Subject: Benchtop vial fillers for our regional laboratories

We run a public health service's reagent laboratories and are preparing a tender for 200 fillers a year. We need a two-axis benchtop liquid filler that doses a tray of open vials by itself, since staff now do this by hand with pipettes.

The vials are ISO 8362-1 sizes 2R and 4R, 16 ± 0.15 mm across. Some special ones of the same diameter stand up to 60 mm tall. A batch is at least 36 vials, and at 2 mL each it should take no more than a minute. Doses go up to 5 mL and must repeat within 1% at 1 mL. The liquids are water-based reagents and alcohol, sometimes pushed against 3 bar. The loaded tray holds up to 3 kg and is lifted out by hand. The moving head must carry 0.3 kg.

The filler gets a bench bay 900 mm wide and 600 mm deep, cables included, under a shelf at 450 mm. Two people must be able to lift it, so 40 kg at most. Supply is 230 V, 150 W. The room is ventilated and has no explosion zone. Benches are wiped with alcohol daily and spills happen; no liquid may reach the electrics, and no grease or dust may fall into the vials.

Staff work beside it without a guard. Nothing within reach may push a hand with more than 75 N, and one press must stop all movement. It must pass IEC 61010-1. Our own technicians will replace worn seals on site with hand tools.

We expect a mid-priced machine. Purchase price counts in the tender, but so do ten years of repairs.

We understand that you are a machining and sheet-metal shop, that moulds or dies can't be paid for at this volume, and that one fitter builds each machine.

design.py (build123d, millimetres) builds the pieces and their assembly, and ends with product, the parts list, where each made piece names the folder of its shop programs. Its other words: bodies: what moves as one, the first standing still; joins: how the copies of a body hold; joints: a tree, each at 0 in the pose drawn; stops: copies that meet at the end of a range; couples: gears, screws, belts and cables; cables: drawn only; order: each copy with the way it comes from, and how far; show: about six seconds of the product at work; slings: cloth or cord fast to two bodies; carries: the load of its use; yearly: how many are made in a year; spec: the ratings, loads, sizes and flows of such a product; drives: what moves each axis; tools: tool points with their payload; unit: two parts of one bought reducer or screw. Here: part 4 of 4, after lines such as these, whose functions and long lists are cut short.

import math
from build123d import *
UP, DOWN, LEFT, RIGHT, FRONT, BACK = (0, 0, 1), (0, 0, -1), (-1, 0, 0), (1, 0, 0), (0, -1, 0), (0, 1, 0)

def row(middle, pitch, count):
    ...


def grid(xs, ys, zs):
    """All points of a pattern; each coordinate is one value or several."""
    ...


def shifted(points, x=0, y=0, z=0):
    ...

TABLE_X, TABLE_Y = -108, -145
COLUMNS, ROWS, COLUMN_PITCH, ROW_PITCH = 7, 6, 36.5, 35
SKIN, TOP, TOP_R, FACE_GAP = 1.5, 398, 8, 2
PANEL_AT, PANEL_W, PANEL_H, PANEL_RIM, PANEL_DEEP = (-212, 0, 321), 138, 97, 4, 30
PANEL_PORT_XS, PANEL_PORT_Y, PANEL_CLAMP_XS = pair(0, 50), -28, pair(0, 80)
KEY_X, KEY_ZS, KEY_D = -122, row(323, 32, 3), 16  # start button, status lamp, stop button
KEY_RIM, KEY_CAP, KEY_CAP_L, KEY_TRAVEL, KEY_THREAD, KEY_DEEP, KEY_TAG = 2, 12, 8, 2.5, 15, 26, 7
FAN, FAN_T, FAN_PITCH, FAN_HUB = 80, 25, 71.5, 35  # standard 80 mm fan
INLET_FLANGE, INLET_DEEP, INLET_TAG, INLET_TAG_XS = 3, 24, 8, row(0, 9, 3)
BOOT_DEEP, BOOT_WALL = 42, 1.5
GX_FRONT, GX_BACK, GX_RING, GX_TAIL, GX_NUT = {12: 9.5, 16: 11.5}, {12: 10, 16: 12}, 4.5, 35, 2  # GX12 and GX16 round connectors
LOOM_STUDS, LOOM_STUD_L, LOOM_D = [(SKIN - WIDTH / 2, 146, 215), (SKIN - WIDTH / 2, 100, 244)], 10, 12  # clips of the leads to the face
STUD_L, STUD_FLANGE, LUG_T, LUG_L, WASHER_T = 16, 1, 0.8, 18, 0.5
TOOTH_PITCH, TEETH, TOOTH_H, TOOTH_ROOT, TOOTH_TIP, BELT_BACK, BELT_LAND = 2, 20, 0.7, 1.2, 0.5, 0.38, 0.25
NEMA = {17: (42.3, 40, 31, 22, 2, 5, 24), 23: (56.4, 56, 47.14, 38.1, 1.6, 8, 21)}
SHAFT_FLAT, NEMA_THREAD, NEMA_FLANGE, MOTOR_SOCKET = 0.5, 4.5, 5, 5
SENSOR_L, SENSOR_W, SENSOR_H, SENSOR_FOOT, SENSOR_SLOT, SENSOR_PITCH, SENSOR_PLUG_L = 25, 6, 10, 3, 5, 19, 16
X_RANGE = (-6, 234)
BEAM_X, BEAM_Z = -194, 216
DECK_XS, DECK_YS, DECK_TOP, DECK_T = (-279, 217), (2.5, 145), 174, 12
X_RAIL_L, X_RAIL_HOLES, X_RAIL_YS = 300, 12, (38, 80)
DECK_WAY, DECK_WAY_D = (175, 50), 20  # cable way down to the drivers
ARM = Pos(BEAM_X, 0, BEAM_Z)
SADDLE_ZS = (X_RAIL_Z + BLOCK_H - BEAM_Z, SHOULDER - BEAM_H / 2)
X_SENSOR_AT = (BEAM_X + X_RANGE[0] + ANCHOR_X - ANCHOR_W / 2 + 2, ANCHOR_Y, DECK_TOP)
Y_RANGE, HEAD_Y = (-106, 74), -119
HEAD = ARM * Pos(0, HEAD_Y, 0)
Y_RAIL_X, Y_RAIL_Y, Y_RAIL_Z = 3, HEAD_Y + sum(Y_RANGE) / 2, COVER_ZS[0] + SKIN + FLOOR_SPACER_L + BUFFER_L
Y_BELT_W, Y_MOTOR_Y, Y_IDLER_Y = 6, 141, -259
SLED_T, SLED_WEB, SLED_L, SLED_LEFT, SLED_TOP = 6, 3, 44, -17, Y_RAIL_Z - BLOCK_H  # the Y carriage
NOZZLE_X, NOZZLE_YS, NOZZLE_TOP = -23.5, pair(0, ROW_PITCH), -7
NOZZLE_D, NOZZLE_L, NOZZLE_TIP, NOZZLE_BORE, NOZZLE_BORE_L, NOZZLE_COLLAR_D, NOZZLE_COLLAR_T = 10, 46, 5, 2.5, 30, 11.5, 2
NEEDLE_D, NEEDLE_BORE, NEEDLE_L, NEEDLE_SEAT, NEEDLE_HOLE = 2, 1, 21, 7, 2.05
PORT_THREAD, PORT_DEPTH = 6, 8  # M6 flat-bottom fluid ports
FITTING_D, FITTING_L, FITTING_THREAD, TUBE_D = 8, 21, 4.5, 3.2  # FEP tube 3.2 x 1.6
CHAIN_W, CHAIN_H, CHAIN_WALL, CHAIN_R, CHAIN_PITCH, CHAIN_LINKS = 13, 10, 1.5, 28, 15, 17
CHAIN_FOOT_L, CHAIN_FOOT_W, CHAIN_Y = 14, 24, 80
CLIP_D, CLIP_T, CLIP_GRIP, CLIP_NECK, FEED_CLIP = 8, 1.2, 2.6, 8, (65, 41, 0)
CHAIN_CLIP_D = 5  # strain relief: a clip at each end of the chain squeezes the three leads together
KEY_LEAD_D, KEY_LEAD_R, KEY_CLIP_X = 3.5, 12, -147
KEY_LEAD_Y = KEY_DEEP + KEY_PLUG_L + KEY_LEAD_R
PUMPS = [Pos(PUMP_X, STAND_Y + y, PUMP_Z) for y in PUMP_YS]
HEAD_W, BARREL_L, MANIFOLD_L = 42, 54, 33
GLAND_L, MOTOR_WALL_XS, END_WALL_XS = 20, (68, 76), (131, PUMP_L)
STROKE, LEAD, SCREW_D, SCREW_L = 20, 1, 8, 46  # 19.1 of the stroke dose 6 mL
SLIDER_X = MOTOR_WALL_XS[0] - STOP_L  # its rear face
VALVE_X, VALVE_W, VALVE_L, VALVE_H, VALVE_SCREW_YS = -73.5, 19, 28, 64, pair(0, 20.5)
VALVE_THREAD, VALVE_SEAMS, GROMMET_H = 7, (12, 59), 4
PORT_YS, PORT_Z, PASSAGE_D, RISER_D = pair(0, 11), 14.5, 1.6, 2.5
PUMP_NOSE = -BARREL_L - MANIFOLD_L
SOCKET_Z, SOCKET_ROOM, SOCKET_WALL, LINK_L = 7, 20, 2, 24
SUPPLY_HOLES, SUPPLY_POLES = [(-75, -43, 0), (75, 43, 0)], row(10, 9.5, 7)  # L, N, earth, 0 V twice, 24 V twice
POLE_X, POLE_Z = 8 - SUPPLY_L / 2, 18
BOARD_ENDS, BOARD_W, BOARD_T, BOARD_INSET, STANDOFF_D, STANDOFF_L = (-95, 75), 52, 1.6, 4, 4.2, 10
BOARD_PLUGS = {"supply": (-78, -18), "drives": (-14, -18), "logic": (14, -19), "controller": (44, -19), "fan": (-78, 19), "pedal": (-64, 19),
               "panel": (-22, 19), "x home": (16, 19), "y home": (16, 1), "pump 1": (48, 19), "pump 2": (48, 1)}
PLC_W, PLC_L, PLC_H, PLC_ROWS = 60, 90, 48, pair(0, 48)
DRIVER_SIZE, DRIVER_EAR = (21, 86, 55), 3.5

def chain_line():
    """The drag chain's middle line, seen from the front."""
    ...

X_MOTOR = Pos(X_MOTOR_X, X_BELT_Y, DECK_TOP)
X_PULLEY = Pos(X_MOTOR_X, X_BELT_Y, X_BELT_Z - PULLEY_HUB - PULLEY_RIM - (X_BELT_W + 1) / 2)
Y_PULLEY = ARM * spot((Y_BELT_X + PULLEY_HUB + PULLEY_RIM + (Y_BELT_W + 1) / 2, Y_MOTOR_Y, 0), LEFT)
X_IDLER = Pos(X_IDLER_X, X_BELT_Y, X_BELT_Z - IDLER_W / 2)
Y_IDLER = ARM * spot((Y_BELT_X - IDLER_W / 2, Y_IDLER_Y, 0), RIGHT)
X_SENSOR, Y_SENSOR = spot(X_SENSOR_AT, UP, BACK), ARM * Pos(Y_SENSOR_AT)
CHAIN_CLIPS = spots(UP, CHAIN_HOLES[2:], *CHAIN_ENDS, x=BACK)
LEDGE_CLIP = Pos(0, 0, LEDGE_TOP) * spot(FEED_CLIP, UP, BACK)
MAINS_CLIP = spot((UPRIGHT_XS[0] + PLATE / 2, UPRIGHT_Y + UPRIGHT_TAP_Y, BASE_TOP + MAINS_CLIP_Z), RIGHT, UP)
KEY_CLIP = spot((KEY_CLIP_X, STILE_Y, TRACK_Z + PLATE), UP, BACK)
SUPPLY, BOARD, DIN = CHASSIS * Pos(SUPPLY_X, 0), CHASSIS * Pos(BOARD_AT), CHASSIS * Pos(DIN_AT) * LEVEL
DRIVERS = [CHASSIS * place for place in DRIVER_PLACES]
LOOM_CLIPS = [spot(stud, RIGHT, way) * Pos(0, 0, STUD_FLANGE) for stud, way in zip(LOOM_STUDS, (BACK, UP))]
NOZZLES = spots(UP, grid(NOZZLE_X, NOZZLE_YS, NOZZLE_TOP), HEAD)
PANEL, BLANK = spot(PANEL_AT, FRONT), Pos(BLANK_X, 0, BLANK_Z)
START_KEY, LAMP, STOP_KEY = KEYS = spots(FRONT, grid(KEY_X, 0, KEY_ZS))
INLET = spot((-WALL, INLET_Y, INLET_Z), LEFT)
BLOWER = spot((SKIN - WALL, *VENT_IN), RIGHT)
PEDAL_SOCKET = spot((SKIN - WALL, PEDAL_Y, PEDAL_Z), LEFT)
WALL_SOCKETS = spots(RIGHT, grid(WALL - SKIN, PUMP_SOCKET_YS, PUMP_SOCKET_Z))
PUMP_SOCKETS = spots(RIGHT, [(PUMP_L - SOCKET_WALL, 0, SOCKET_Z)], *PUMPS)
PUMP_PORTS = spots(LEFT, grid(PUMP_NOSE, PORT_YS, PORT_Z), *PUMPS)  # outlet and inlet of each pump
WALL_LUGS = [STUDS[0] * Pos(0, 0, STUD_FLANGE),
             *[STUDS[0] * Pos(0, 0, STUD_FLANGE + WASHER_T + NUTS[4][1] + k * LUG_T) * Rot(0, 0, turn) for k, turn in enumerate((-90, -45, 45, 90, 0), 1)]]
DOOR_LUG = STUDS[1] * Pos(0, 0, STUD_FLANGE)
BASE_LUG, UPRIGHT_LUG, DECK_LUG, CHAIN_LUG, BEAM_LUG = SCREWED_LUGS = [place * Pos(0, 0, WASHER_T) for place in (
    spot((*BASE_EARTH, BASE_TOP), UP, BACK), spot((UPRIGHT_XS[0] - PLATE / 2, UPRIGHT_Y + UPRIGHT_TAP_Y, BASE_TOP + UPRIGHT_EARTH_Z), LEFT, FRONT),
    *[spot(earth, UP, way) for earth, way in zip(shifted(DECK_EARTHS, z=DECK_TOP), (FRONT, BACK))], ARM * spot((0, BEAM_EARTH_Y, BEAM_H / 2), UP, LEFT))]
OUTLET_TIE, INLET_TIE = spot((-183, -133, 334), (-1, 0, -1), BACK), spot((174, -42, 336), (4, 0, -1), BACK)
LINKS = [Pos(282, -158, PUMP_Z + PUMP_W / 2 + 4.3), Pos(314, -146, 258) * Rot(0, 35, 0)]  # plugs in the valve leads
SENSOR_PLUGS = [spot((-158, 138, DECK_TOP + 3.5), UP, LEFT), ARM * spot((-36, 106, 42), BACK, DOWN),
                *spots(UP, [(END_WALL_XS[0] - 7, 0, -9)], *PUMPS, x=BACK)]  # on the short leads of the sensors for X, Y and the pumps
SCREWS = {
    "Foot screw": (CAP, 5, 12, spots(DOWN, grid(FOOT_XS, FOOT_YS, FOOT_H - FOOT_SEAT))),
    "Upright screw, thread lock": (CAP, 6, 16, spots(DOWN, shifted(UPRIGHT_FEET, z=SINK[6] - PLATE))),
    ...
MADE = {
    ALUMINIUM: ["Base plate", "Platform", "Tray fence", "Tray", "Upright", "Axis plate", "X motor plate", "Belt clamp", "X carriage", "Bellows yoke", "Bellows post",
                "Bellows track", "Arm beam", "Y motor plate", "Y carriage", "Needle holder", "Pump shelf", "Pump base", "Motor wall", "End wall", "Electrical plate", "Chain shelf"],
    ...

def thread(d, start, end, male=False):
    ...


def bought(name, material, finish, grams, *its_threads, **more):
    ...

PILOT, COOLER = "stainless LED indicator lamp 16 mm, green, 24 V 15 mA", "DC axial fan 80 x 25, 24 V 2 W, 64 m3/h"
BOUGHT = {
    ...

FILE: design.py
    "Button plug": bought("keyed push-on cable plug for 16 mm panel parts, 2 poles, 3 A", "PA6", "black plastic", 2),
    "Mains inlet": bought("IEC C14 mains inlet with two-pole switch and T2A fuse, 250 V, flange mounted", "PA6 V0", "black plastic", 28),
    "Inlet boot": bought("rigid insulating boot 27 x 47 x 40 with screw lugs", "PC V0", "black plastic", 14),
    "Inlet nut": {"bought": "ISO4032 M3"},
    "Fan": bought(COOLER, "PBT-GF30", "black plastic", 43),
    "Fan rotor": bought(COOLER, "PBT-GF30", "black plastic", 30),
    "Filter grille": bought("louvred filter grille 104 x 104", "ABS", "light grey plastic", 40),
    "Grille nut": {"bought": "ISO4032 M4"},
    **{name: bought(f"weld stud M4 x {length}, ISO 13918 PT, stainless A2", "stainless steel 304", "stainless steel", length / 10, thread(4, (0, 0, STUD_FLANGE), (0, 0, length), True))
       for name, length in (("Earth stud", STUD_L), ("Loom stud", LOOM_STUD_L))},
    "Earth terminal": bought("bare crimp ring terminal for M4, 1.5 mm2", "copper", "tin", 0.7),
    "Toothed washer": bought("toothed lock washer DIN 6797 A 4.3, stainless", "stainless steel 304", "stainless steel", 0.1),
    "Earth nut": {"bought": "ISO4032 M4"},
}


# ---- Bodies and order of assembly
def copies(name, first=1, last=None):
    return [f"{name}-{k}" for k in range(first, (last or first) + 1)]


def every(*names):
    """The one copy of each piece named, and all copies of each screw."""
    return [copy for name in names for copy in copies(name, 1, len(SCREWS[name][3]) if name in SCREWS else 1)]


def of_pump(k, *names):
    counts = {"Guide rod": 2, "Front stop": 2, "Rear stop": 2, "Pump fitting": 2, "Valve O-ring": 3, **{name: len(entry[3]) // 2 for name, entry in SCREWS.items()}}
    return [copy for name in names for n in [counts.get(name, 1)] for copy in copies(name, (k - 1) * n + 1, k * n)]


def put(way, travel, *lists):
    """One step for each copy or list of copies."""
    return [{"put": [what] if isinstance(what, str) else what, "from": way, "travel": travel} for what in lists]


def tighten(*names, pump=None):
    steps = {}
    for name in names:
        _, _, length, places = SCREWS[name]
        for copy, place in zip(every(name), places):
            if not pump or copy in of_pump(pump, name):
                steps.setdefault((name, tuple(round(v) for v in Plane(place).z_dir), length + 1), []).append(copy)
    return [step for (_, way, travel), what in steps.items() for step in put(way, travel, what)]


def lower(what, height, travel):
    """Comes in from the front, so high over its place, and is set down."""
    return [{"put": [what], "path": [(0, 0, height), (0, -travel, 0)]}]


def build(name, *steps):
    return [{"group": name, "steps": sum(steps, [])}]


def group(name, way, travel, *steps):
    return build(name, *steps) + put(way, travel, "@" + name)


def first(copy):
    return [{"put": [copy] if isinstance(copy, str) else copy}]


def earth_steps(k, way):
    """The k-th of the earth terminals that are screwed to aluminium."""
    return put(way, 10, f"Toothed washer-{3 + k}", f"Earth terminal-{7 + k}", f"Earth screw-{k}")


def clip_steps(way, *numbers):
    return put(way, 10, *[copies(name, *numbers) for name in ("Cable clip", "Clip washer", "Clip screw")])


def bearing(k):
    return [f"Bearing inner ring-{k}", f"Bearing outer ring-{k}"]


def idler_steps(k, way, back):
    return group(f"idler {k}", way, 30, first(f"Idler-{k}"), put(back, 10, bearing(2 * k - 1)), put(way, 15, f"Idler spacer-{k}", bearing(2 * k)))


def pump_steps(k):
    def fit(way, travel, *names):
        return put(way, travel, *[of_pump(k, name) for name in names])

    def fix(name):
        return tighten(name, pump=k)

    ram = group(f"ram {k}", RIGHT, 110, first(f"Plunger holder-{k}"), fit(LEFT, 15, "Plunger"), fit(RIGHT, 15, "Slider", "Lead nut"), fix("Slider screw, thread lock"))
    motor = group(f"pump drive {k}", RIGHT, 50, first(f"Motor wall-{k}"), put(RIGHT, 50, of_pump(k, "Pump motor", "Lead screw")), fix("Pump motor screw, thread lock"))
    sole = group(f"pump sole {k}", DOWN, 30, first(f"Pump base-{k}"), fit(UP, 10, "Pump sensor"), fix("Pump sensor screw"))
    end = group(f"pump end {k}", RIGHT, 30, first(f"End wall-{k}"), fit(LEFT, 25, "Pump socket"), fit(RIGHT, 10, "Pump socket nut"))
    head = group(f"pump head {k}", LEFT, 40, first(f"Barrel-{k}"), fit(RIGHT, 22, "Plunger seal", "Guide bush"), fit(LEFT, 8, "O-ring"))
    return group(f"pump {k}", UP, 80, first(f"Gland block-{k}"), fit(RIGHT, 60, "Guide rod", "Front stop"), ram, fit(RIGHT, 20, "Rear stop"), motor, sole, end,
                 fix("Pump wall screw"), head, fit(LEFT, 10, "Manifold"), fix("Tie screw"),
                 fit(UP, 5, "Valve O-ring"), put(UP, 20, of_pump(k, "Valve", "Valve grommet")), fix("Valve screw"),
                 fit(LEFT, 12, "Pump fitting"), put(FRONT, 35, f"Sensor plug-{2 + k}"), fit(UP, 60, "Pump cover"), fix("Pump cover screw")) + fix("Pump foot screw")


# The base lies on a trestle that leaves its underside open to a straight driver; the feet go on last but for the tray
# Each endless belt is looped over its pulley and its loose idler, and the axle screw then goes in while the tension screws are slack
ORDER = sum([
    first("Base plate-1"), earth_steps(1, UP),
    *[group(f"upright {k}", UP, 20, first(f"Upright-{k}"), put(DOWN, 10, f"Frame dowel-{2 * k - 1}"), put(UP, 10, f"Frame dowel-{2 * k}")) for k in (1, 2)],
    tighten("Upright screw, thread lock"), earth_steps(2, LEFT), clip_steps(RIGHT, 2),
    group("electrics", FRONT, 100, first("Electrical plate-1"), put(BACK, 20, copies("Standoff", 1, 6), "Power supply-1"), tighten("Supply screw"),
          put(BACK, 20, "Interface board-1"), tighten("Board screw"), put(BACK, 20, "DIN rail-1"), tighten("DIN rail screw"),
          put(BACK, 20, "Controller-1", copies("Stepper driver", 1, 4)), tighten("Driver screw")),
    tighten("Electrical plate screw"),
    group("x axis", UP, 80, first("Axis plate-1"), put(UP, 20, copies("X rail", 1, 2)), tighten("X rail screw"), put(LEFT, 120, copies("X block", 1, 2)),
          put(UP, 20, copies("Buffer core", 1, 2), copies("Buffer", 1, 2)), tighten("X buffer screw"), put(UP, 20, "Home sensor-1"), tighten("X sensor screw"),
          put(UP, 20, "Sensor plug-1", copies("Bellows post", 1, 2)), tighten("Bellows post screw"), earth_steps(3, UP), earth_steps(4, UP),
          put(UP, 20, "X motor plate-1", copies("Tension washer", 1, 4)), tighten("X tension screw, thread lock"), put(DOWN, 40, ["X motor-1", "X motor shaft-1"]), tighten("X motor screw, thread lock"),
          put(UP, 25, "X pulley-1"), tighten("X pulley screw, thread lock"), put(UP, 20, "Idler post-1"), idler_steps(1, UP, DOWN),
          [{"put": ["X belt-1"], "in_place": "wound"}], tighten("X idler screw, thread lock")),
    tighten("Axis plate screw, thread lock"), put(UP, 20, "X carriage-1"), tighten("X carriage screw, thread lock"),
    put(UP, 30, "Belt anchor-1"), tighten("Anchor screw, thread lock"), [{"put": ["Belt clamp-1"], "path": [(0, -2, 0), (50, 0, 0), (0, 0, 30)]}], tighten("X clamp screw, thread lock"),
    put(FRONT, 30, "Bellows yoke-1"), tighten("Yoke screw"), put(UP, 90, ["Left bellows-1", "Right bellows-1"]), tighten("Moving end screw", "Fixed end screw"),
    group("arm", UP, 80, first("Arm beam-1"), put(DOWN, 20, "Y rail-1"), tighten("Y rail screw"), put(FRONT, 180, "Y block-1"),
          group("y drive", BACK, 40, first("Y motor plate-1"), put(LEFT, 30, ["Y motor-1", "Y motor shaft-1"]), tighten("Y motor screw, thread lock"),
                put(RIGHT, 25, "Y pulley-1"), tighten("Y pulley screw, thread lock")),
          put(RIGHT, 10, copies("Tension washer", 5, 6)), tighten("Y tension screw, thread lock"),
          put(RIGHT, 10, "Idler collar-1"), idler_steps(2, RIGHT, LEFT), [{"put": ["Y belt-1"], "in_place": "wound"}], tighten("Y idler screw, thread lock"),
          group("y slide", DOWN, 30, first("Y carriage-1"), put(LEFT, 10, copies("Holder dowel", 1, 2))), tighten("Y carriage screw, thread lock"),
          put(RIGHT, 20, "Belt clamp-2"), tighten("Y clamp screw, thread lock"),
          put(DOWN, 20, copies("Buffer core", 3, 4), copies("Buffer", 3, 4), copies("Floor spacer", 1, 2), "Arm floor-1"), tighten("Y buffer screw")),
    tighten("Beam screw"), earth_steps(5, UP), put(UP, 40, copies("Sensor spacer", 1, 2), "Home sensor-2"), tighten("Y sensor screw"), put(BACK, 20, "Sensor plug-2"),
    put(UP, 80, "Centre plate-1"), tighten("Centre plate screw"), put(UP, 20, "Bellows track-1"), tighten("Track screw"), clip_steps(UP, 3),
    put(UP, 10, "Chain shelf-1"), tighten("Chain shelf screw"),
    group("chain bracket", UP, 20, first("Chain bracket-1"), put(DOWN, 10, copies("Bracket clinch nut", 1, 3))), tighten("Chain bracket screw, thread lock"),
    put(UP, 30, "Drag chain-1"), tighten("Chain screw"), clip_steps(UP, 1), put(UP, 10, copies("Chain clip", 1, 2), copies("Clip washer", 4, 5), copies("Clip screw", 4, 5)),
    build("cabinet", first("Cabinet shell-1"), put(BACK, 10, copies("Face clinch nut", 1, 6)), put(FRONT, 10, copies("Door clinch nut", 1, 2)),
          group("left wall", LEFT, 30, first("Left side-1"), put(FRONT, 10, copies("Door clinch nut", 3, 5)), put(UP, 10, copies("Floor clinch nut", 1, 2)),
                put(RIGHT, 20, ["Earth stud-1", *copies("Loom stud", 1, 2)])),
          group("right wall", RIGHT, 30, first("Right side-1"), put(FRONT, 10, copies("Door clinch nut", 6, 8)), put(UP, 10, copies("Floor clinch nut", 3, 4))),
          put(RIGHT, 20, copies("Loom clip", 1, 2), copies("Loom nut", 1, 2)),
          put(FRONT, 10, "Blanking plate-1"), tighten("Blanking plate screw"),
          put(FRONT, 45, ["Touch panel-1", "Touch screen-1"]), [{"put": copies("Panel clamp", 1, 2), "path": [(0, 0, 3), (0, 50, 0), (0, 0, -TOP)]}], put(DOWN, 20, copies("Panel clamp", 3, 4)),
          put(FRONT, 40, ["Start switch-1", "Start button-1"], ["Status lamp-1", "Lamp lens-1"], ["Stop switch-1", "Stop button-1"]), put(BACK, 40, copies("Panel nut", 1, 3), copies("Button plug", 1, 3)),
          put(LEFT, 10, "Filter grille-1"), tighten("Fan screw"), put(RIGHT, 40, ["Fan-1", "Fan rotor-1"], copies("Grille nut", 1, 4)),
          put(RIGHT, 10, "Filter grille-2"), tighten("Grille screw"), put(LEFT, 40, copies("Grille nut", 5, 8), copies("Wall socket", 1, 2)),
          put(RIGHT, 40, copies("Wall socket nut", 1, 2), "Pedal socket-1"), put(LEFT, 40, "Wall socket nut-3", "Mains inlet-1"), tighten("Inlet screw"),
          put(RIGHT, 50, "Inlet boot-1", copies("Inlet nut", 1, 2), "Earth terminal-1", "Toothed washer-1", "Earth nut-1"), put(DOWN, 10, "Sill seal-1")),
    lower("@cabinet", 1.5, 460), tighten("Cabinet screw"), put(RIGHT, 15, *copies("Earth terminal", 2, 6), "Toothed washer-2", "Earth nut-2"),
    group("arm hood", FRONT, 290, first("Arm cover-1"), put(FRONT, 10, "Arm end-1")), tighten("Arm cover screw"),
    group("needle head", LEFT, 30, first("Needle holder-1"), put(LEFT, 20, "Home flag-1"), tighten("Flag screw")), tighten("Holder screw"),
    *[group(f"nozzle {k}", UP, 70, first(f"Nozzle-{k}"), put(DOWN, 10, f"Needle-{k}"), put(UP, 12, f"Nozzle fitting-{k}")) for k in (1, 2)], tighten("Nozzle screw"),
    put(UP, 10, copies("Platform post", 1, 4)), tighten("Platform post screw, thread lock"),
    lower("Platform-1", 8, 270), tighten("Platform screw, thread lock"),
    build("fence", first("Tray fence-1"), put(DOWN, 10, copies("Fence dowel", 1, 2))), lower("@fence", 8, 270), tighten("Fence screw"),
    put(UP, 10, copies("Pump post", 1, 4)), tighten("Pump post screw, thread lock"), put(UP, 10, "Pump shelf-1"), tighten("Shelf screw, thread lock"), pump_steps(2), pump_steps(1),
    put(RIGHT, 15, copies("Pump plug", 1, 2), copies("Wall plug", 1, 2)), put(FRONT, 10, copies("Valve plug", 1, 2)), [{"put": copies("Cable tie", 1, 3), "in_place": "tied"}],
    group("door", BACK, 40, first("Rear door-1"), put(FRONT, 15, "Earth stud-2", "Earth terminal-7", "Toothed washer-3", "Earth nut-3")), tighten("Door screw"),
    put(DOWN, 10, copies("Foot", 1, 4)), tighten("Foot screw"),
    group("tray", FRONT, 250, first("Tray-1"), put(UP, 10, copies("Handle", 1, 2)), tighten("Handle screw")),
], [])

BODIES = {
    "frame": ["Base plate-1"],
    "x carriage": every("X carriage", "Belt anchor", "Belt clamp", "Bellows yoke", "Centre plate", "Arm beam", "Arm cover", "Arm end", "Arm floor", "Y rail", "Y motor plate", "Y motor", "Y belt", "Chain bracket",
                        "X carriage screw, thread lock", "Anchor screw, thread lock", "X clamp screw, thread lock", "Yoke screw", "Moving end screw", "Centre plate screw", "Beam screw", "Y rail screw", "Y buffer screw",
                        "Y motor screw, thread lock", "Y tension screw, thread lock", "Y idler screw, thread lock", "Y sensor screw", "Chain bracket screw, thread lock", "Arm cover screw", "Idler collar")
    + copies("X block", 1, 2) + copies("Buffer", 3, 4) + copies("Buffer core", 3, 4) + copies("Bearing inner ring", 3, 4) + copies("Sensor spacer", 1, 2)
    + copies("Tension washer", 5, 6) + copies("Bracket clinch nut", 1, 3) + copies("Chain screw", 3, 4) + copies("Clip screw", 5)
    + copies("Floor spacer", 1, 2) + ["Idler spacer-2", "Home sensor-2", "Sensor plug-2", "Chain clip-2", "Clip washer-5", "Toothed washer-8", "Earth terminal-12", "Earth screw-5"],
    "y carriage": every("Y block", "Y carriage", "Needle holder", "Home flag", "Y carriage screw, thread lock", "Y clamp screw, thread lock", "Holder screw", "Flag screw", "Nozzle screw")
    + copies("Nozzle", 1, 2) + copies("Needle", 1, 2) + copies("Nozzle fitting", 1, 2) + copies("Holder dowel", 1, 2) + ["Belt clamp-2", "Cable tie-1"],  # the tie only rides on the tubes
    "x pulley": every("X motor shaft", "X pulley", "X pulley screw, thread lock"),
    "y pulley": every("Y motor shaft", "Y pulley", "Y pulley screw, thread lock"),
    "x idler": ["Idler-1", *copies("Bearing outer ring", 1, 2)],
    "y idler": ["Idler-2", *copies("Bearing outer ring", 3, 4)],
    **{f"plunger {k}": of_pump(k, "Slider", "Lead nut", "Plunger holder", "Plunger", "Slider screw, thread lock") for k in (1, 2)},
    **{f"lead screw {k}": of_pump(k, "Lead screw") for k in (1, 2)},
    "fan": ["Fan rotor-1"],
    "start button": ["Start button-1"],
    "stop button": ["Stop button-1"],
}


# ---- Cables and tubes
# A cable of several cores is drawn to one of its terminals, and those in the drag chain keep their bend as drawn
def point(place, x=0, y=0, z=0):
    return tuple((place * Pos(x, y, z)).position)


def cable(d, finish, *way):
    """A smooth run through points, which lie on the frame until a body's name comes."""
    body, stations = "frame", []
    for item in way:
        if isinstance(item, str):
            body = item
        else:
            stations.append((body, Vector(item)))
    legs = [(b - a).normalized() for (_, a), (_, b) in zip(stations, stations[1:])]
    headings = [(a + b).normalized() for a, b in zip(legs[:1] + legs, legs + legs[-1:])]
    return {"d": d, "finish": finish, "through": [[body, tuple(p), tuple(heading)] for (body, p), heading in zip(stations, headings)]}


def lead(place, x=0, y=0, z=0, rise=15):
    """A cable's end on a terminal, and its first straight length."""
    return [point(place, x, y, z), point(place, x, y, z + rise)]


def board_lead(name, x=0):
    return lead(BOARD * Pos(x, 0, 0), *BOARD_PLUGS[name], BOARD_T, 30)


def supply_lead(pole):
    return lead(SUPPLY, POLE_X, SUPPLY_POLES[pole], POLE_Z, 20)


def driver_lead(k, y):
    return lead(DRIVERS[k], -3, y, DRIVER_SIZE[2])


def controller_lead(side, y):
    return lead(DIN, PLC_ROWS[side], y, PLC_H - 14, 20)


def key_lead(k):
    """The k-th of three leads that turn down right behind their plugs, and run side by side to the clip on the bellows track."""
    aside, (x, z) = (k - 1) * KEY_LEAD_D, [2.1 * f(math.radians(120 * (1 - k))) for f in (math.cos, math.sin)]
    turn = [(math.sin(a), 1 - math.cos(a)) for a in map(math.radians, (0, 15, 35, 60, 90))]
    bend = [(KEY_X + aside * drop, KEY_LEAD_Y - KEY_LEAD_R * (1 - reach), KEY_ZS[k] - KEY_LEAD_R * drop) for reach, drop in turn]
    fall = shifted(grid(KEY_X + aside, KEY_LEAD_Y, into(KEY_ZS[:k])), z=-KEY_LEAD_R)
    return [*bend, *fall, (KEY_X - 6 + aside / 2, 46 + x, 267 + z), *in_clip(KEY_CLIP, CLIP_D, (-5, 5, 15), x, z)]


def inlet_lead(tag):
    return [point(INLET, INLET_TAG_XS[tag], 0, -depth) for depth in (INLET_DEEP + INLET_TAG, BOOT_DEEP, BOOT_DEEP + 6)]


def lug_lead(lug):
    return [point(lug, LUG_L + x, 0, 1.8) for x in (0, 10)]


def plug_lead(k, end):
    """At a sensor's plug: end -1 leads to the board, end 1 to the sensor."""
    return [point(SENSOR_PLUGS[k], end * (SENSOR_PLUG_L / 2 + x)) for x in (0, 4)]


def in_clip(clip, d, ys, x=0, z=0):
    return [point(clip, CLIP_NECK + d / 2 + x, y, CLIP_T + d / 2 + z) for y in ys]


def to_arm(side, squeezed):
    """Up through the axis plate, along the chain shelf and through the drag chain; side is the lead's place across the chain, squeezed its place in the clips at the ends."""
    fixed, moving = CHAIN_CLIPS
    middle = Plane.XZ.offset(-CHAIN_Y - side) * chain_line()
    return [*shifted([(*DECK_WAY, 150), (*DECK_WAY, 200), (150, 52, 255), (100, 52, 266)], y=-side), *in_clip(LEDGE_CLIP, CLIP_D, (-8, 8), -side),
            *[point(fixed, x, y, CLIP_T + CLIP_D / 2) for x, y in ((-16.5 - side, 0), (-16.5 - side, 12), (-3, 26 + side))], *in_clip(fixed, CHAIN_CLIP_D, (12, 6, -6), *squeezed),
            *[tuple(middle @ (k / CHAIN_LINKS)) for k in range(10)], "x carriage", tuple(middle @ 1), *in_clip(moving, CHAIN_CLIP_D, (-6, 6, 12), *squeezed)]


def loom(k):
    """The k-th of six leads that rise behind the axis plate and run forward along the left wall."""
    x, z = [3.9 * f(math.radians(60 * k)) for f in (math.cos, math.sin)]
    return [(-90, 135 + x, 112 + z), (-200, 156 + x, 114 + z), (-275 + z, 160 + x, 170 + z), *in_clip(LOOM_CLIPS[0], LOOM_D, (-14, -6, 6, 14), x, z),
            *in_clip(LOOM_CLIPS[1], LOOM_D, (-25, -6, 6, 12), x, z), (-268, 64 + z, 270 + x)]


def into(way):
    return way[::-1]


BLACK, GREY, RED, BROWN, BLUE, WHITE, EARTH = "black rubber", *[f"{colour} plastic" for colour in ("grey", "red", "brown", "blue", "white", "#8fb81e")]
TAILS = [point(socket, z=GX_TAIL) for socket in PUMP_SOCKETS]
PUMP_LOOPS = [[(364, -158, 280), (364, -120, 240), (362, -90, 209), (358, -50, 194), (352, 0, 203), (368, 50, 226)],
              [(385, -90, 280), (415, -75, 225), (392, -58, 190), (370, -30, 190), (372, 25, 197), (385, 85, 222)]]
INLET_ARCS = [[(24, -155, 320), (33, -120, 339), (72, -66, 344), (121, -50, 343)], [(19, -78, 322), (32, -63, 340), (72, -50, 349), (122, -42, 347)]]
VALVE_RUNS = [[(106, -177, 388), (118, -177, 369), (131, -174, 348), (150, -156, 324), (185, -144, 312), (242, -146, 315)],
              [(104, -98, 384), (101, -102, 358), (109, -110, 336), (128, -124, 316), (200, -132, 290), (280, -142, 273)]]
SENSOR_RUN = [(124, 18.5, -14.5), (125, 12, -20), (123, 3, -20.6), (116, 0, -23.4), (108, 0, -23.5), (74, 0, -23.5), (66, 0, -23.4), (61.5, 0, -21)]
STEP_RUNS = [[(40, 118, 48), (98, 130, 58)], [(50, 104, 58), (110, 108, 90)],
             [(80, 138, 40), (212, 140, 60), (231, 118, 72)], [(90, 144, 36), (232, 146, 56), (261, 118, 72)]]

CABLES = [
    # Live and neutral are sleeved, and clipped together to the left upright, away from all 24 V leads
    cable(3.5, BROWN, *inlet_lead(0), (-242, 130, 81), *in_clip(MAINS_CLIP, CLIP_D, (-9, -5, 5, 11), 1.9), (-227, 78, 108), *into(supply_lead(0))),
    cable(3.5, BLUE, *inlet_lead(1), (-239, 135, 78), *in_clip(MAINS_CLIP, CLIP_D, (-9, -5, 5, 11), -1.9), (-223, 80, 98), *into(supply_lead(1))),
    cable(2.5, EARTH, *inlet_lead(2), (-238, 152, 96), (-252, 145, 113), (-284, 137, 113), *into(lug_lead(WALL_LUGS[0]))),
    cable(2.5, EARTH, *lug_lead(WALL_LUGS[1]), (-290, 86, 156), (-289, 72, 174), (-278, 70, 184), *into(lug_lead(DECK_LUG))),
    cable(2.5, EARTH, *lug_lead(WALL_LUGS[2]), (-290, 95, 119), (-283, 73, 118), (-267, 70, 119), *into(lug_lead(UPRIGHT_LUG))),
    cable(2.5, EARTH, *lug_lead(WALL_LUGS[3]), (-282, 167, 108), (-268, 171, 45), *into(lug_lead(BASE_LUG))),
    cable(2.5, EARTH, *lug_lead(WALL_LUGS[4]), (-278, 171, 125), (-258, 169, 62), (-236, 174, 42), *into(lug_lead(DOOR_LUG))),
    cable(2.5, EARTH, *lug_lead(WALL_LUGS[5]), (-284, 122, 110), (-272, 96, 96), (-250, 78, 92), *into(supply_lead(2))),
    cable(2.5, EARTH, *supply_lead(2), (-212, 72, 97), (-207, 77, 90), (-212, 72, 84), *into(supply_lead(3))),
    cable(2, EARTH, *lug_lead(CHAIN_LUG), (188, 60, 190), *to_arm(-3, (-1.1, -0.8))[2:], *[point(ARM, *p) for p in ((-50, 92, 100), (-46, 110, 70), (-45, 104, 32), (-40, 72, 19))], *into(lug_lead(BEAM_LUG))),
    cable(2.5, RED, *supply_lead(6), (-190, 76, 68), (-85, 78, 137), *into(board_lead("supply", -2.5))),
    cable(2.5, BLACK, *supply_lead(4), (-190, 79, 74), (-83, 82, 139), *into(board_lead("supply", 2.5))),
    cable(5, BLACK, *board_lead("drives"), (40, 105, 138), (128, 138, 76), *into(driver_lead(0, -10))),
    cable(4, BLACK, *driver_lead(0, -10), (160, 124, 82), *into(driver_lead(1, -10))),
    cable(4, BLACK, *driver_lead(1, -10), (180, 126, 98), (216, 132, 104), (231, 114, 106), *into(driver_lead(2, -10))),
    cable(4, BLACK, *driver_lead(2, -10), (246, 106, 106), *into(driver_lead(3, -10))),
    cable(4, BLACK, *board_lead("logic"), (54, 94, 126), *into(controller_lead(0, -30))),
    cable(6, GREY, *board_lead("controller"), (62, 104, 128), (14, 108, 100), *into(controller_lead(0, 20))),
    *[cable(3.5, GREY, *controller_lead(1, 10 - 10 * k), *way, *into(driver_lead(k, 22))) for k, way in enumerate(STEP_RUNS)],
    cable(4, GREY, *controller_lead(0, 37), *loom(0), (-215, 64, 288), *into(lead(PANEL, PANEL_PORT_XS[1], PANEL_PORT_Y, -PANEL_DEEP - 6, -12))),
    cable(4, BLACK, *board_lead("panel"), *loom(1), *into(lead(PANEL, PANEL_PORT_XS[0], PANEL_PORT_Y, -PANEL_DEEP - 6, -12))),
    *[cable(KEY_LEAD_D, BLACK, *board_lead("panel"), *loom(2 + k), *into(key_lead(k))) for k in range(len(KEYS))],
    cable(3.5, BLACK, *board_lead("fan"), *loom(5)[:7], (-268, 145, 285), *into(lead(BLOWER, 14, 0, FAN_T, 8))),
    cable(3.5, BLACK, *board_lead("pedal"), (-70, 86, 80), (-195, 84, 48), (-236, 72, 58), *into(lead(PEDAL_SOCKET, z=-GX_BACK[16], rise=-20))),
    cable(3, GREY, *board_lead("x home"), (10, 100, 126), (-85, 150, 148), (-116, 153, 170), (-133, 141, 178), *into(plug_lead(0, -1))),

    cable(2, GREY, *plug_lead(0, 1), (X_SENSOR_AT[0] + 3, 136, DECK_TOP + 3), point(X_SENSOR, SENSOR_L / 2, 0, 2)),
    cable(5, BLACK, *driver_lead(0, -28), (170, 155, 85), (151, 167, 112), *[point(X_MOTOR, 0, NEMA[23][0] / 2 + MOTOR_SOCKET + y, 4.5 - NEMA[23][1]) for y in (12, 0)]),
    cable(3.5, BLACK, *driver_lead(1, -28), (191, 103, 106), (196, 82, 120), (184, 52, 134), *to_arm(2.25, (0.7, 0)), point(ARM, -42, 100, 102), point(ARM, -30, 136, 62),
          *into(lead(ARM, 14.5 - NEMA[17][1], Y_MOTOR_Y, NEMA[17][0] / 2 + MOTOR_SOCKET, 12))),
    cable(2.5, GREY, *board_lead("y home"), (68, 74, 134), (130, 58, 136), (164, 52, 138), *to_arm(-0.75, (-0.8, 0.9)), point(ARM, -46, 96, 100), point(ARM, -39, 105, 72), *into(plug_lead(1, -1))),
    cable(2, GREY, "x carriage", *plug_lead(1, 1), point(ARM, -31, 92, 8), point(Y_SENSOR, -5, SENSOR_W / 2, 2)),
]
for k, (pump, socket, wall) in enumerate(zip(PUMPS, PUMP_SOCKETS, WALL_SOCKETS)):
    inside, side = into(lead(wall, z=-GX_BACK[16], rise=-20)), (k - 0.5) * TUBE_D
    CABLES += [
        cable(4, BLACK, *driver_lead(2 + k, -28), (236 + 20 * k, 106, 146), (246, 80 + 32 * k, 210), *inside),
        cable(4, GREY, *board_lead(f"pump {k + 1}"), (96, 128, 104 - 5 * k), (160, 148, 100 - 5 * k), (228 + 5 * k, 150, 130), (242 + 5 * k, 100 + 25 * k, 205), *inside),
        cable(5, BLACK, *lead(wall, z=GX_TAIL, rise=18), *into(PUMP_LOOPS[k]), *into(lead(socket, z=GX_TAIL, rise=14))),
        cable(3.5, BLACK, point(socket, z=-GX_BACK[12]), point(pump, MOTOR_WALL_XS[1] + NEMA[17][1] + MOTOR_SOCKET)),
        cable(2, GREY, point(socket, z=-GX_BACK[12]), *[point(pump, *p) for p in ((127, -5, 6), (124, -15, 3), (124, -18, -4))], *into(plug_lead(2 + k, -1))),
        cable(2, GREY, *plug_lead(2 + k, 1), *[point(pump, *p) for p in SENSOR_RUN]),
        *[cable(1.5, colour, *lead(pump, VALVE_X, y, HEAD_W / 2 + VALVE_H + GROMMET_H, 6), point(pump, VALVE_X + 13, y, 101), *shifted(VALVE_RUNS[k], y, y, y),
                point(LINKS[k], -LINK_L / 2 - 8, y), point(LINKS[k], -LINK_L / 2, y)) for colour, y in ((RED, -1), (BLACK, 1))],
        *[cable(1.5, colour, point(LINKS[k], LINK_L / 2, y), point(LINKS[k], LINK_L / 2 + 14, y), *shifted([TAILS[k]], 14, 16 - 52 * k + y, 14 - 62 * k),
                *into(lead(socket, 3.5, y, GX_TAIL, 10))) for colour, y in ((BROWN, -1), (WHITE, 1))],
        cable(TUBE_D, "clear", *lead(PUMP_PORTS[2 * k], z=-PORT_DEPTH, rise=28), point(PUMP_PORTS[2 * k], z=25), point(pump, PUMP_NOSE - 44, PORT_YS[0], PORT_Z + 8), point(pump, PUMP_NOSE - 56, PORT_YS[0], PORT_Z + 17),
              "y carriage", *[point(OUTLET_TIE, side, 0, z) for z in (-18, -3, 6)], point(NOZZLES[k], 6, 5 - 16 * k, 86), point(NOZZLES[k], -1, 0, 40), *into(lead(NOZZLES[k], z=-PORT_DEPTH, rise=30))),
        # The suction tubes reach the floor of a bottle that stands beside the cabinet
        cable(TUBE_D, "clear", *lead(PUMP_PORTS[2 * k + 1], z=-PORT_DEPTH, rise=30), point(PUMP_PORTS[2 * k + 1], z=30), *INLET_ARCS[k], point(INLET_TIE, side, 0, -3), point(INLET_TIE, side, 0, 6),
              (242 + 20 * k, -48 + 4 * k, 308), *shifted([(300, -35, 284), (322, 15, 268), (322, 110, 256), (335, 155, 200), (335, 155, 8)], 4 * k)),
    ]


def joint(name, kind, on, place, axis, moves=None, **more):
    return {"name": name, "type": kind, "on": on, "moves": moves or name, "at": tuple(place.position), "axis": axis, **more}


PER_MM = 360 / (TEETH * TOOTH_PITCH)  # degrees of a pulley
DOSE, BAR_RATED, BAR_STALL = 6, 3, 6.2


def over(column, pair_of_rows):
    """The axes' values that bring the needles over two pockets."""
    return {"x": row(TABLE_X, COLUMN_PITCH, COLUMNS)[column] - BEAM_X - NOZZLE_X, "y": row(TABLE_Y, 2 * ROW_PITCH, ROWS // 2)[pair_of_rows] - HEAD_Y}


SHOW = [step for k, (stop, seconds) in enumerate([(over(1, 1), 0.6), (over(4, 0), 1.4)], 1)
        for step in ({"move": stop, "seconds": seconds}, {"move": {"plunger 1": k * DOSE, "plunger 2": k * DOSE}, "seconds": 1.1})]
SHOW += [{"move": {"x": 0, "y": 0, "plunger 1": 0, "plunger 2": 0}, "seconds": 2.2}]

product = {
    "name": "Two-axis liquid dispensing filler",
    "yearly": 200,
    "pieces": {**{name: {"folder": name.lower().replace(" ", "_"), "material": material, "finish": finish} for (material, finish), names in MADE.items() for name in names},
               **BOUGHT,
               **{name: {"bought": f"{standard} M{m}x{length}", "finish": "stainless steel"} for name, (standard, m, length, _) in SCREWS.items()}},
    "bodies": BODIES,
    "joins": [["Left side-1", "Cabinet shell-1", "weld"], ["Right side-1", "Cabinet shell-1", "weld"], ["Arm end-1", "Arm cover-1", "weld"],
              ["Earth stud-1", "Left side-1", "weld"], ["Earth stud-2", "Rear door-1", "weld"], *[[copy, "Left side-1", "weld"] for copy in copies("Loom stud", 1, 2)],
              *[[copy, "Cabinet shell-1", "press"] for copy in copies("Face clinch nut", 1, 6) + copies("Door clinch nut", 1, 2)],
              *[[copy, "Left side-1", "press"] for copy in copies("Door clinch nut", 3, 5) + copies("Floor clinch nut", 1, 2)],
              *[[copy, "Right side-1", "press"] for copy in copies("Door clinch nut", 6, 8) + copies("Floor clinch nut", 3, 4)],
              *[[copy, "Chain bracket-1", "press"] for copy in copies("Bracket clinch nut", 1, 3)],
              *[[copy, "Electrical plate-1", "press"] for copy in copies("Standoff", 1, 6)],
              *[[f"Bearing outer ring-{k}", f"Idler-{(k + 1) // 2}", "press"] for k in (1, 2, 3, 4)],
              *[[f"Guide rod-{k}", f"Gland block-{(k + 1) // 2}", "press"] for k in (1, 2, 3, 4)],
              *[[f"Frame dowel-{k}", f"Upright-{(k + 1) // 2}", "press"] for k in (1, 2, 3, 4)],
              *[[f"{name}-{k}", seat, "press"] for name, seat in (("Fence dowel", "Tray fence-1"), ("Holder dowel", "Y carriage-1")) for k in (1, 2)],
              *[[plug, key, "press"] for plug, key in zip(copies("Button plug", 1, 3), every("Start switch", "Status lamp", "Stop switch"))],
              ["Sill seal-1", "Cabinet shell-1", "glue"],
              *[[f"{end} stop-{k}", f"Guide rod-{k}", "press"] for end in ("Front", "Rear") for k in (1, 2, 3, 4)],
              *[[f"Plunger-{k}", f"Plunger holder-{k}", "glue"] for k in (1, 2)],
              *[[f"Needle-{k}", f"Nozzle-{k}", "weld"] for k in (1, 2)],
              *[[copy, "Touch panel-1", "snap"] for copy in copies("Panel clamp", 1, 4)],  # hooked in, then tightened by their own screws
              ["Touch screen-1", "Touch panel-1", "glue"], ["Lamp lens-1", "Status lamp-1", "glue"],
              ["Controller-1", "DIN rail-1", "snap"], ["Tray-1", "Platform-1", "rests"]],
    # The nozzles slide 1 down or 23 up under their set screws, for vials to 60 tall; they are listed as fixed
    "joints": [joint("x", "slide", "frame", ARM * Pos(0, X_RAIL_YS[0], SADDLE_ZS[0]), RIGHT, "x carriage", range=X_RANGE),
               joint("y", "slide", "x carriage", HEAD * Pos(Y_RAIL_X, 0, SLED_TOP), BACK, "y carriage", range=Y_RANGE),
               joint("x pulley", "hinge", "frame", X_PULLEY, UP), joint("x idler", "hinge", "frame", X_IDLER, UP),
               joint("y pulley", "hinge", "x carriage", Y_PULLEY, RIGHT), joint("y idler", "hinge", "x carriage", Y_IDLER, RIGHT),
               *[joint(f"plunger {k}", "slide", "frame", pump * Pos(SLIDER_X, 0, 0), LEFT, range=(0, STROKE)) for k, pump in enumerate(PUMPS, 1)],
               *[joint(f"lead screw {k}", "hinge", "frame", pump * Pos(MOTOR_WALL_XS[1], 0, 0), LEFT) for k, pump in enumerate(PUMPS, 1)],
               joint("fan", "hinge", "frame", BLOWER, RIGHT),
               joint("start button", "slide", "frame", START_KEY, BACK, range=(0, KEY_TRAVEL)),
               joint("stop button", "slide", "frame", STOP_KEY, BACK, range=(0, KEY_TRAVEL))],
    "stops": [*[{"joint": "x", "at": end, "between": ["X block-1", buffer]} for end, buffer in zip(X_RANGE, copies("Buffer", 1, 2))],
              *[{"joint": "y", "at": end, "between": ["Y block-1", buffer]} for end, buffer in zip(Y_RANGE, copies("Buffer", 3, 4))],
              *[{"joint": f"plunger {k}", "at": end, "between": [f"Slider-{k}", f"{stop}-{2 * k}"]} for k in (1, 2) for end, stop in ((0, "Rear stop"), (STROKE, "Front stop"))]],
    # Each carriage is clamped to one run of its belt, 40 mm a turn of the pulley; the belts are drawn standing
    "couples": [{"follows": "x pulley", "drive": "x", "ratio": -PER_MM, "between": ["X pulley-1", "Belt clamp-1"], "belt": "X belt-1"},
                {"follows": "x idler", "drive": "x pulley", "between": ["Idler-1", "X pulley-1"], "belt": "X belt-1"},
                {"follows": "y pulley", "drive": "y", "ratio": PER_MM, "between": ["Y pulley-1", "Belt clamp-2"], "belt": "Y belt-1"},
                {"follows": "y idler", "drive": "y pulley", "between": ["Idler-2", "Y pulley-1"], "belt": "Y belt-1"},
                *[{"follows": f"lead screw {k}", "drive": f"plunger {k}", "ratio": -360 / LEAD, "between": of_pump(k, "Lead screw", "Lead nut"), "unit": True} for k in (1, 2)]],
    "slings": [[copy, "frame", "x carriage"] for copy in every("Left bellows", "Right bellows", "Drag chain")],  # they fold or roll, and never come taut
    "drives": [{"joint": "x", "by": every("X motor", "X motor shaft"), "rated": 32, "peak": 48, "speed": 120},
               {"joint": "y", "by": every("Y motor", "Y motor shaft"), "rated": 25, "peak": 33, "speed": 120},
               *[{"joint": f"plunger {k}", "by": of_pump(k, "Pump motor", "Lead screw"), "rated": 140, "peak": 165, "speed": 8.3} for k in (1, 2)]],
    "tools": [{"on": "Needle holder-1", "at": tuple((HEAD * Pos(NOZZLE_X, 0, NOZZLE_TOP - NOZZLE_L + NEEDLE_SEAT - NEEDLE_L)).position), "payload_kg": 0.3}],
    "carries": [{"on": ["Tray-1"], "newtons": 30}],
    # Rails
    #   mains   230 V, T2A fuse and two-pole switch in the inlet; earth to the wall's stud, and from there to supply, base, upright, door and axis plate,
    #           and on through the drag chain to the arm; 0 V is earthed at the supply
    #   +24V    24 V 6.5 A from the power supply, behind the board's 7.5 A fuse F1 (plug "supply")
    #   VLOGIC  24 V 1.5 A behind F2: controller ("logic"), touch panel and lamp ("panel"), sensors
    #   VDRIVE  24 V 4.5 A through the transistor Q1 and the relay K1 (8 A DC) in series: the four stepper drivers in a chain ("drives");
    #           K1 closes without current, then Q1 raises the rail in about 30 ms, with under 2 A into its capacitors
    #   VVALVE  24 V 0.75 A from VDRIVE behind F3: the two valves, 0.17 A each, and the fan ("fan"), 0.08 A
    # Motors, in open loop without brakes or encoders; each driver has its cable for step, direction and stall alarm from the controller
    #   X       2.2 A driver set to 0.8 A, so that the unguarded arm stalls at 54 N, and at 64 N in a diagonal move; by a fixed lead
    #   Y       2.2 A driver set to 0.9 A, 35 N at the belt; through the axis plate and the drag chain
    #   pumps   2.2 A drivers set to 0.5 A, 0.12 N m, so that against a blocked needle the plunger stalls at 165 N, or at 196 N with a well-greased screw:
    #           6.2 bar at most, with no drag of the seal, under the valve's 7 bar; 3 bar and the seal ask 134 N, 0.1 N m; through wall socket, pump cable and pump socket
    # Inputs and outputs, joined to the controller by the plug "controller"; the inputs' common is at 24 V, and each is switched to 0 V
    #   X_HOME, Y_HOME          slotted sensors on "x home" and "y home"
    #   PUMP1_HOME, PUMP2_HOME  slotted sensors in the pump cables, on "pump 1" and "pump 2"
    #   VALVE1, VALVE2          low-side outputs with flyback diodes, in the same cables
    #   START, LAMP             start button and status lamp on "panel"; PEDAL, the foot switch's socket, on "pedal"
    #   COIL                    the stop button's opening contact on "panel" holds K1 and Q1: when it is struck, each of them cuts drives, valves and fan
    #   READY                   on only while that button is free and VDRIVE is over 19 V; once it has dropped, the axes must be homed again, which only START begins
    #   STALL                   the drivers' alarms, side by side on the eighth input: it ends the cycle, and the dose does not count
    "cables": CABLES,
    "order": ORDER,
    "show": SHOW,
    "spec": {"grams": 36000, "volts": 230, "watts": 150,
             "loads": [{"in": copy, "bar": BAR_STALL} for copy in copies("Barrel", 1, 2)],
             "flows": [{"of": "alcohol", "bar": BAR_RATED, "in": point(pump, 10 - BARREL_L), "out": point(port, z=-PORT_DEPTH - 1), "bore": 1.5}
                       for pump, port in zip(PUMPS, PUMP_PORTS[::2])]},
}
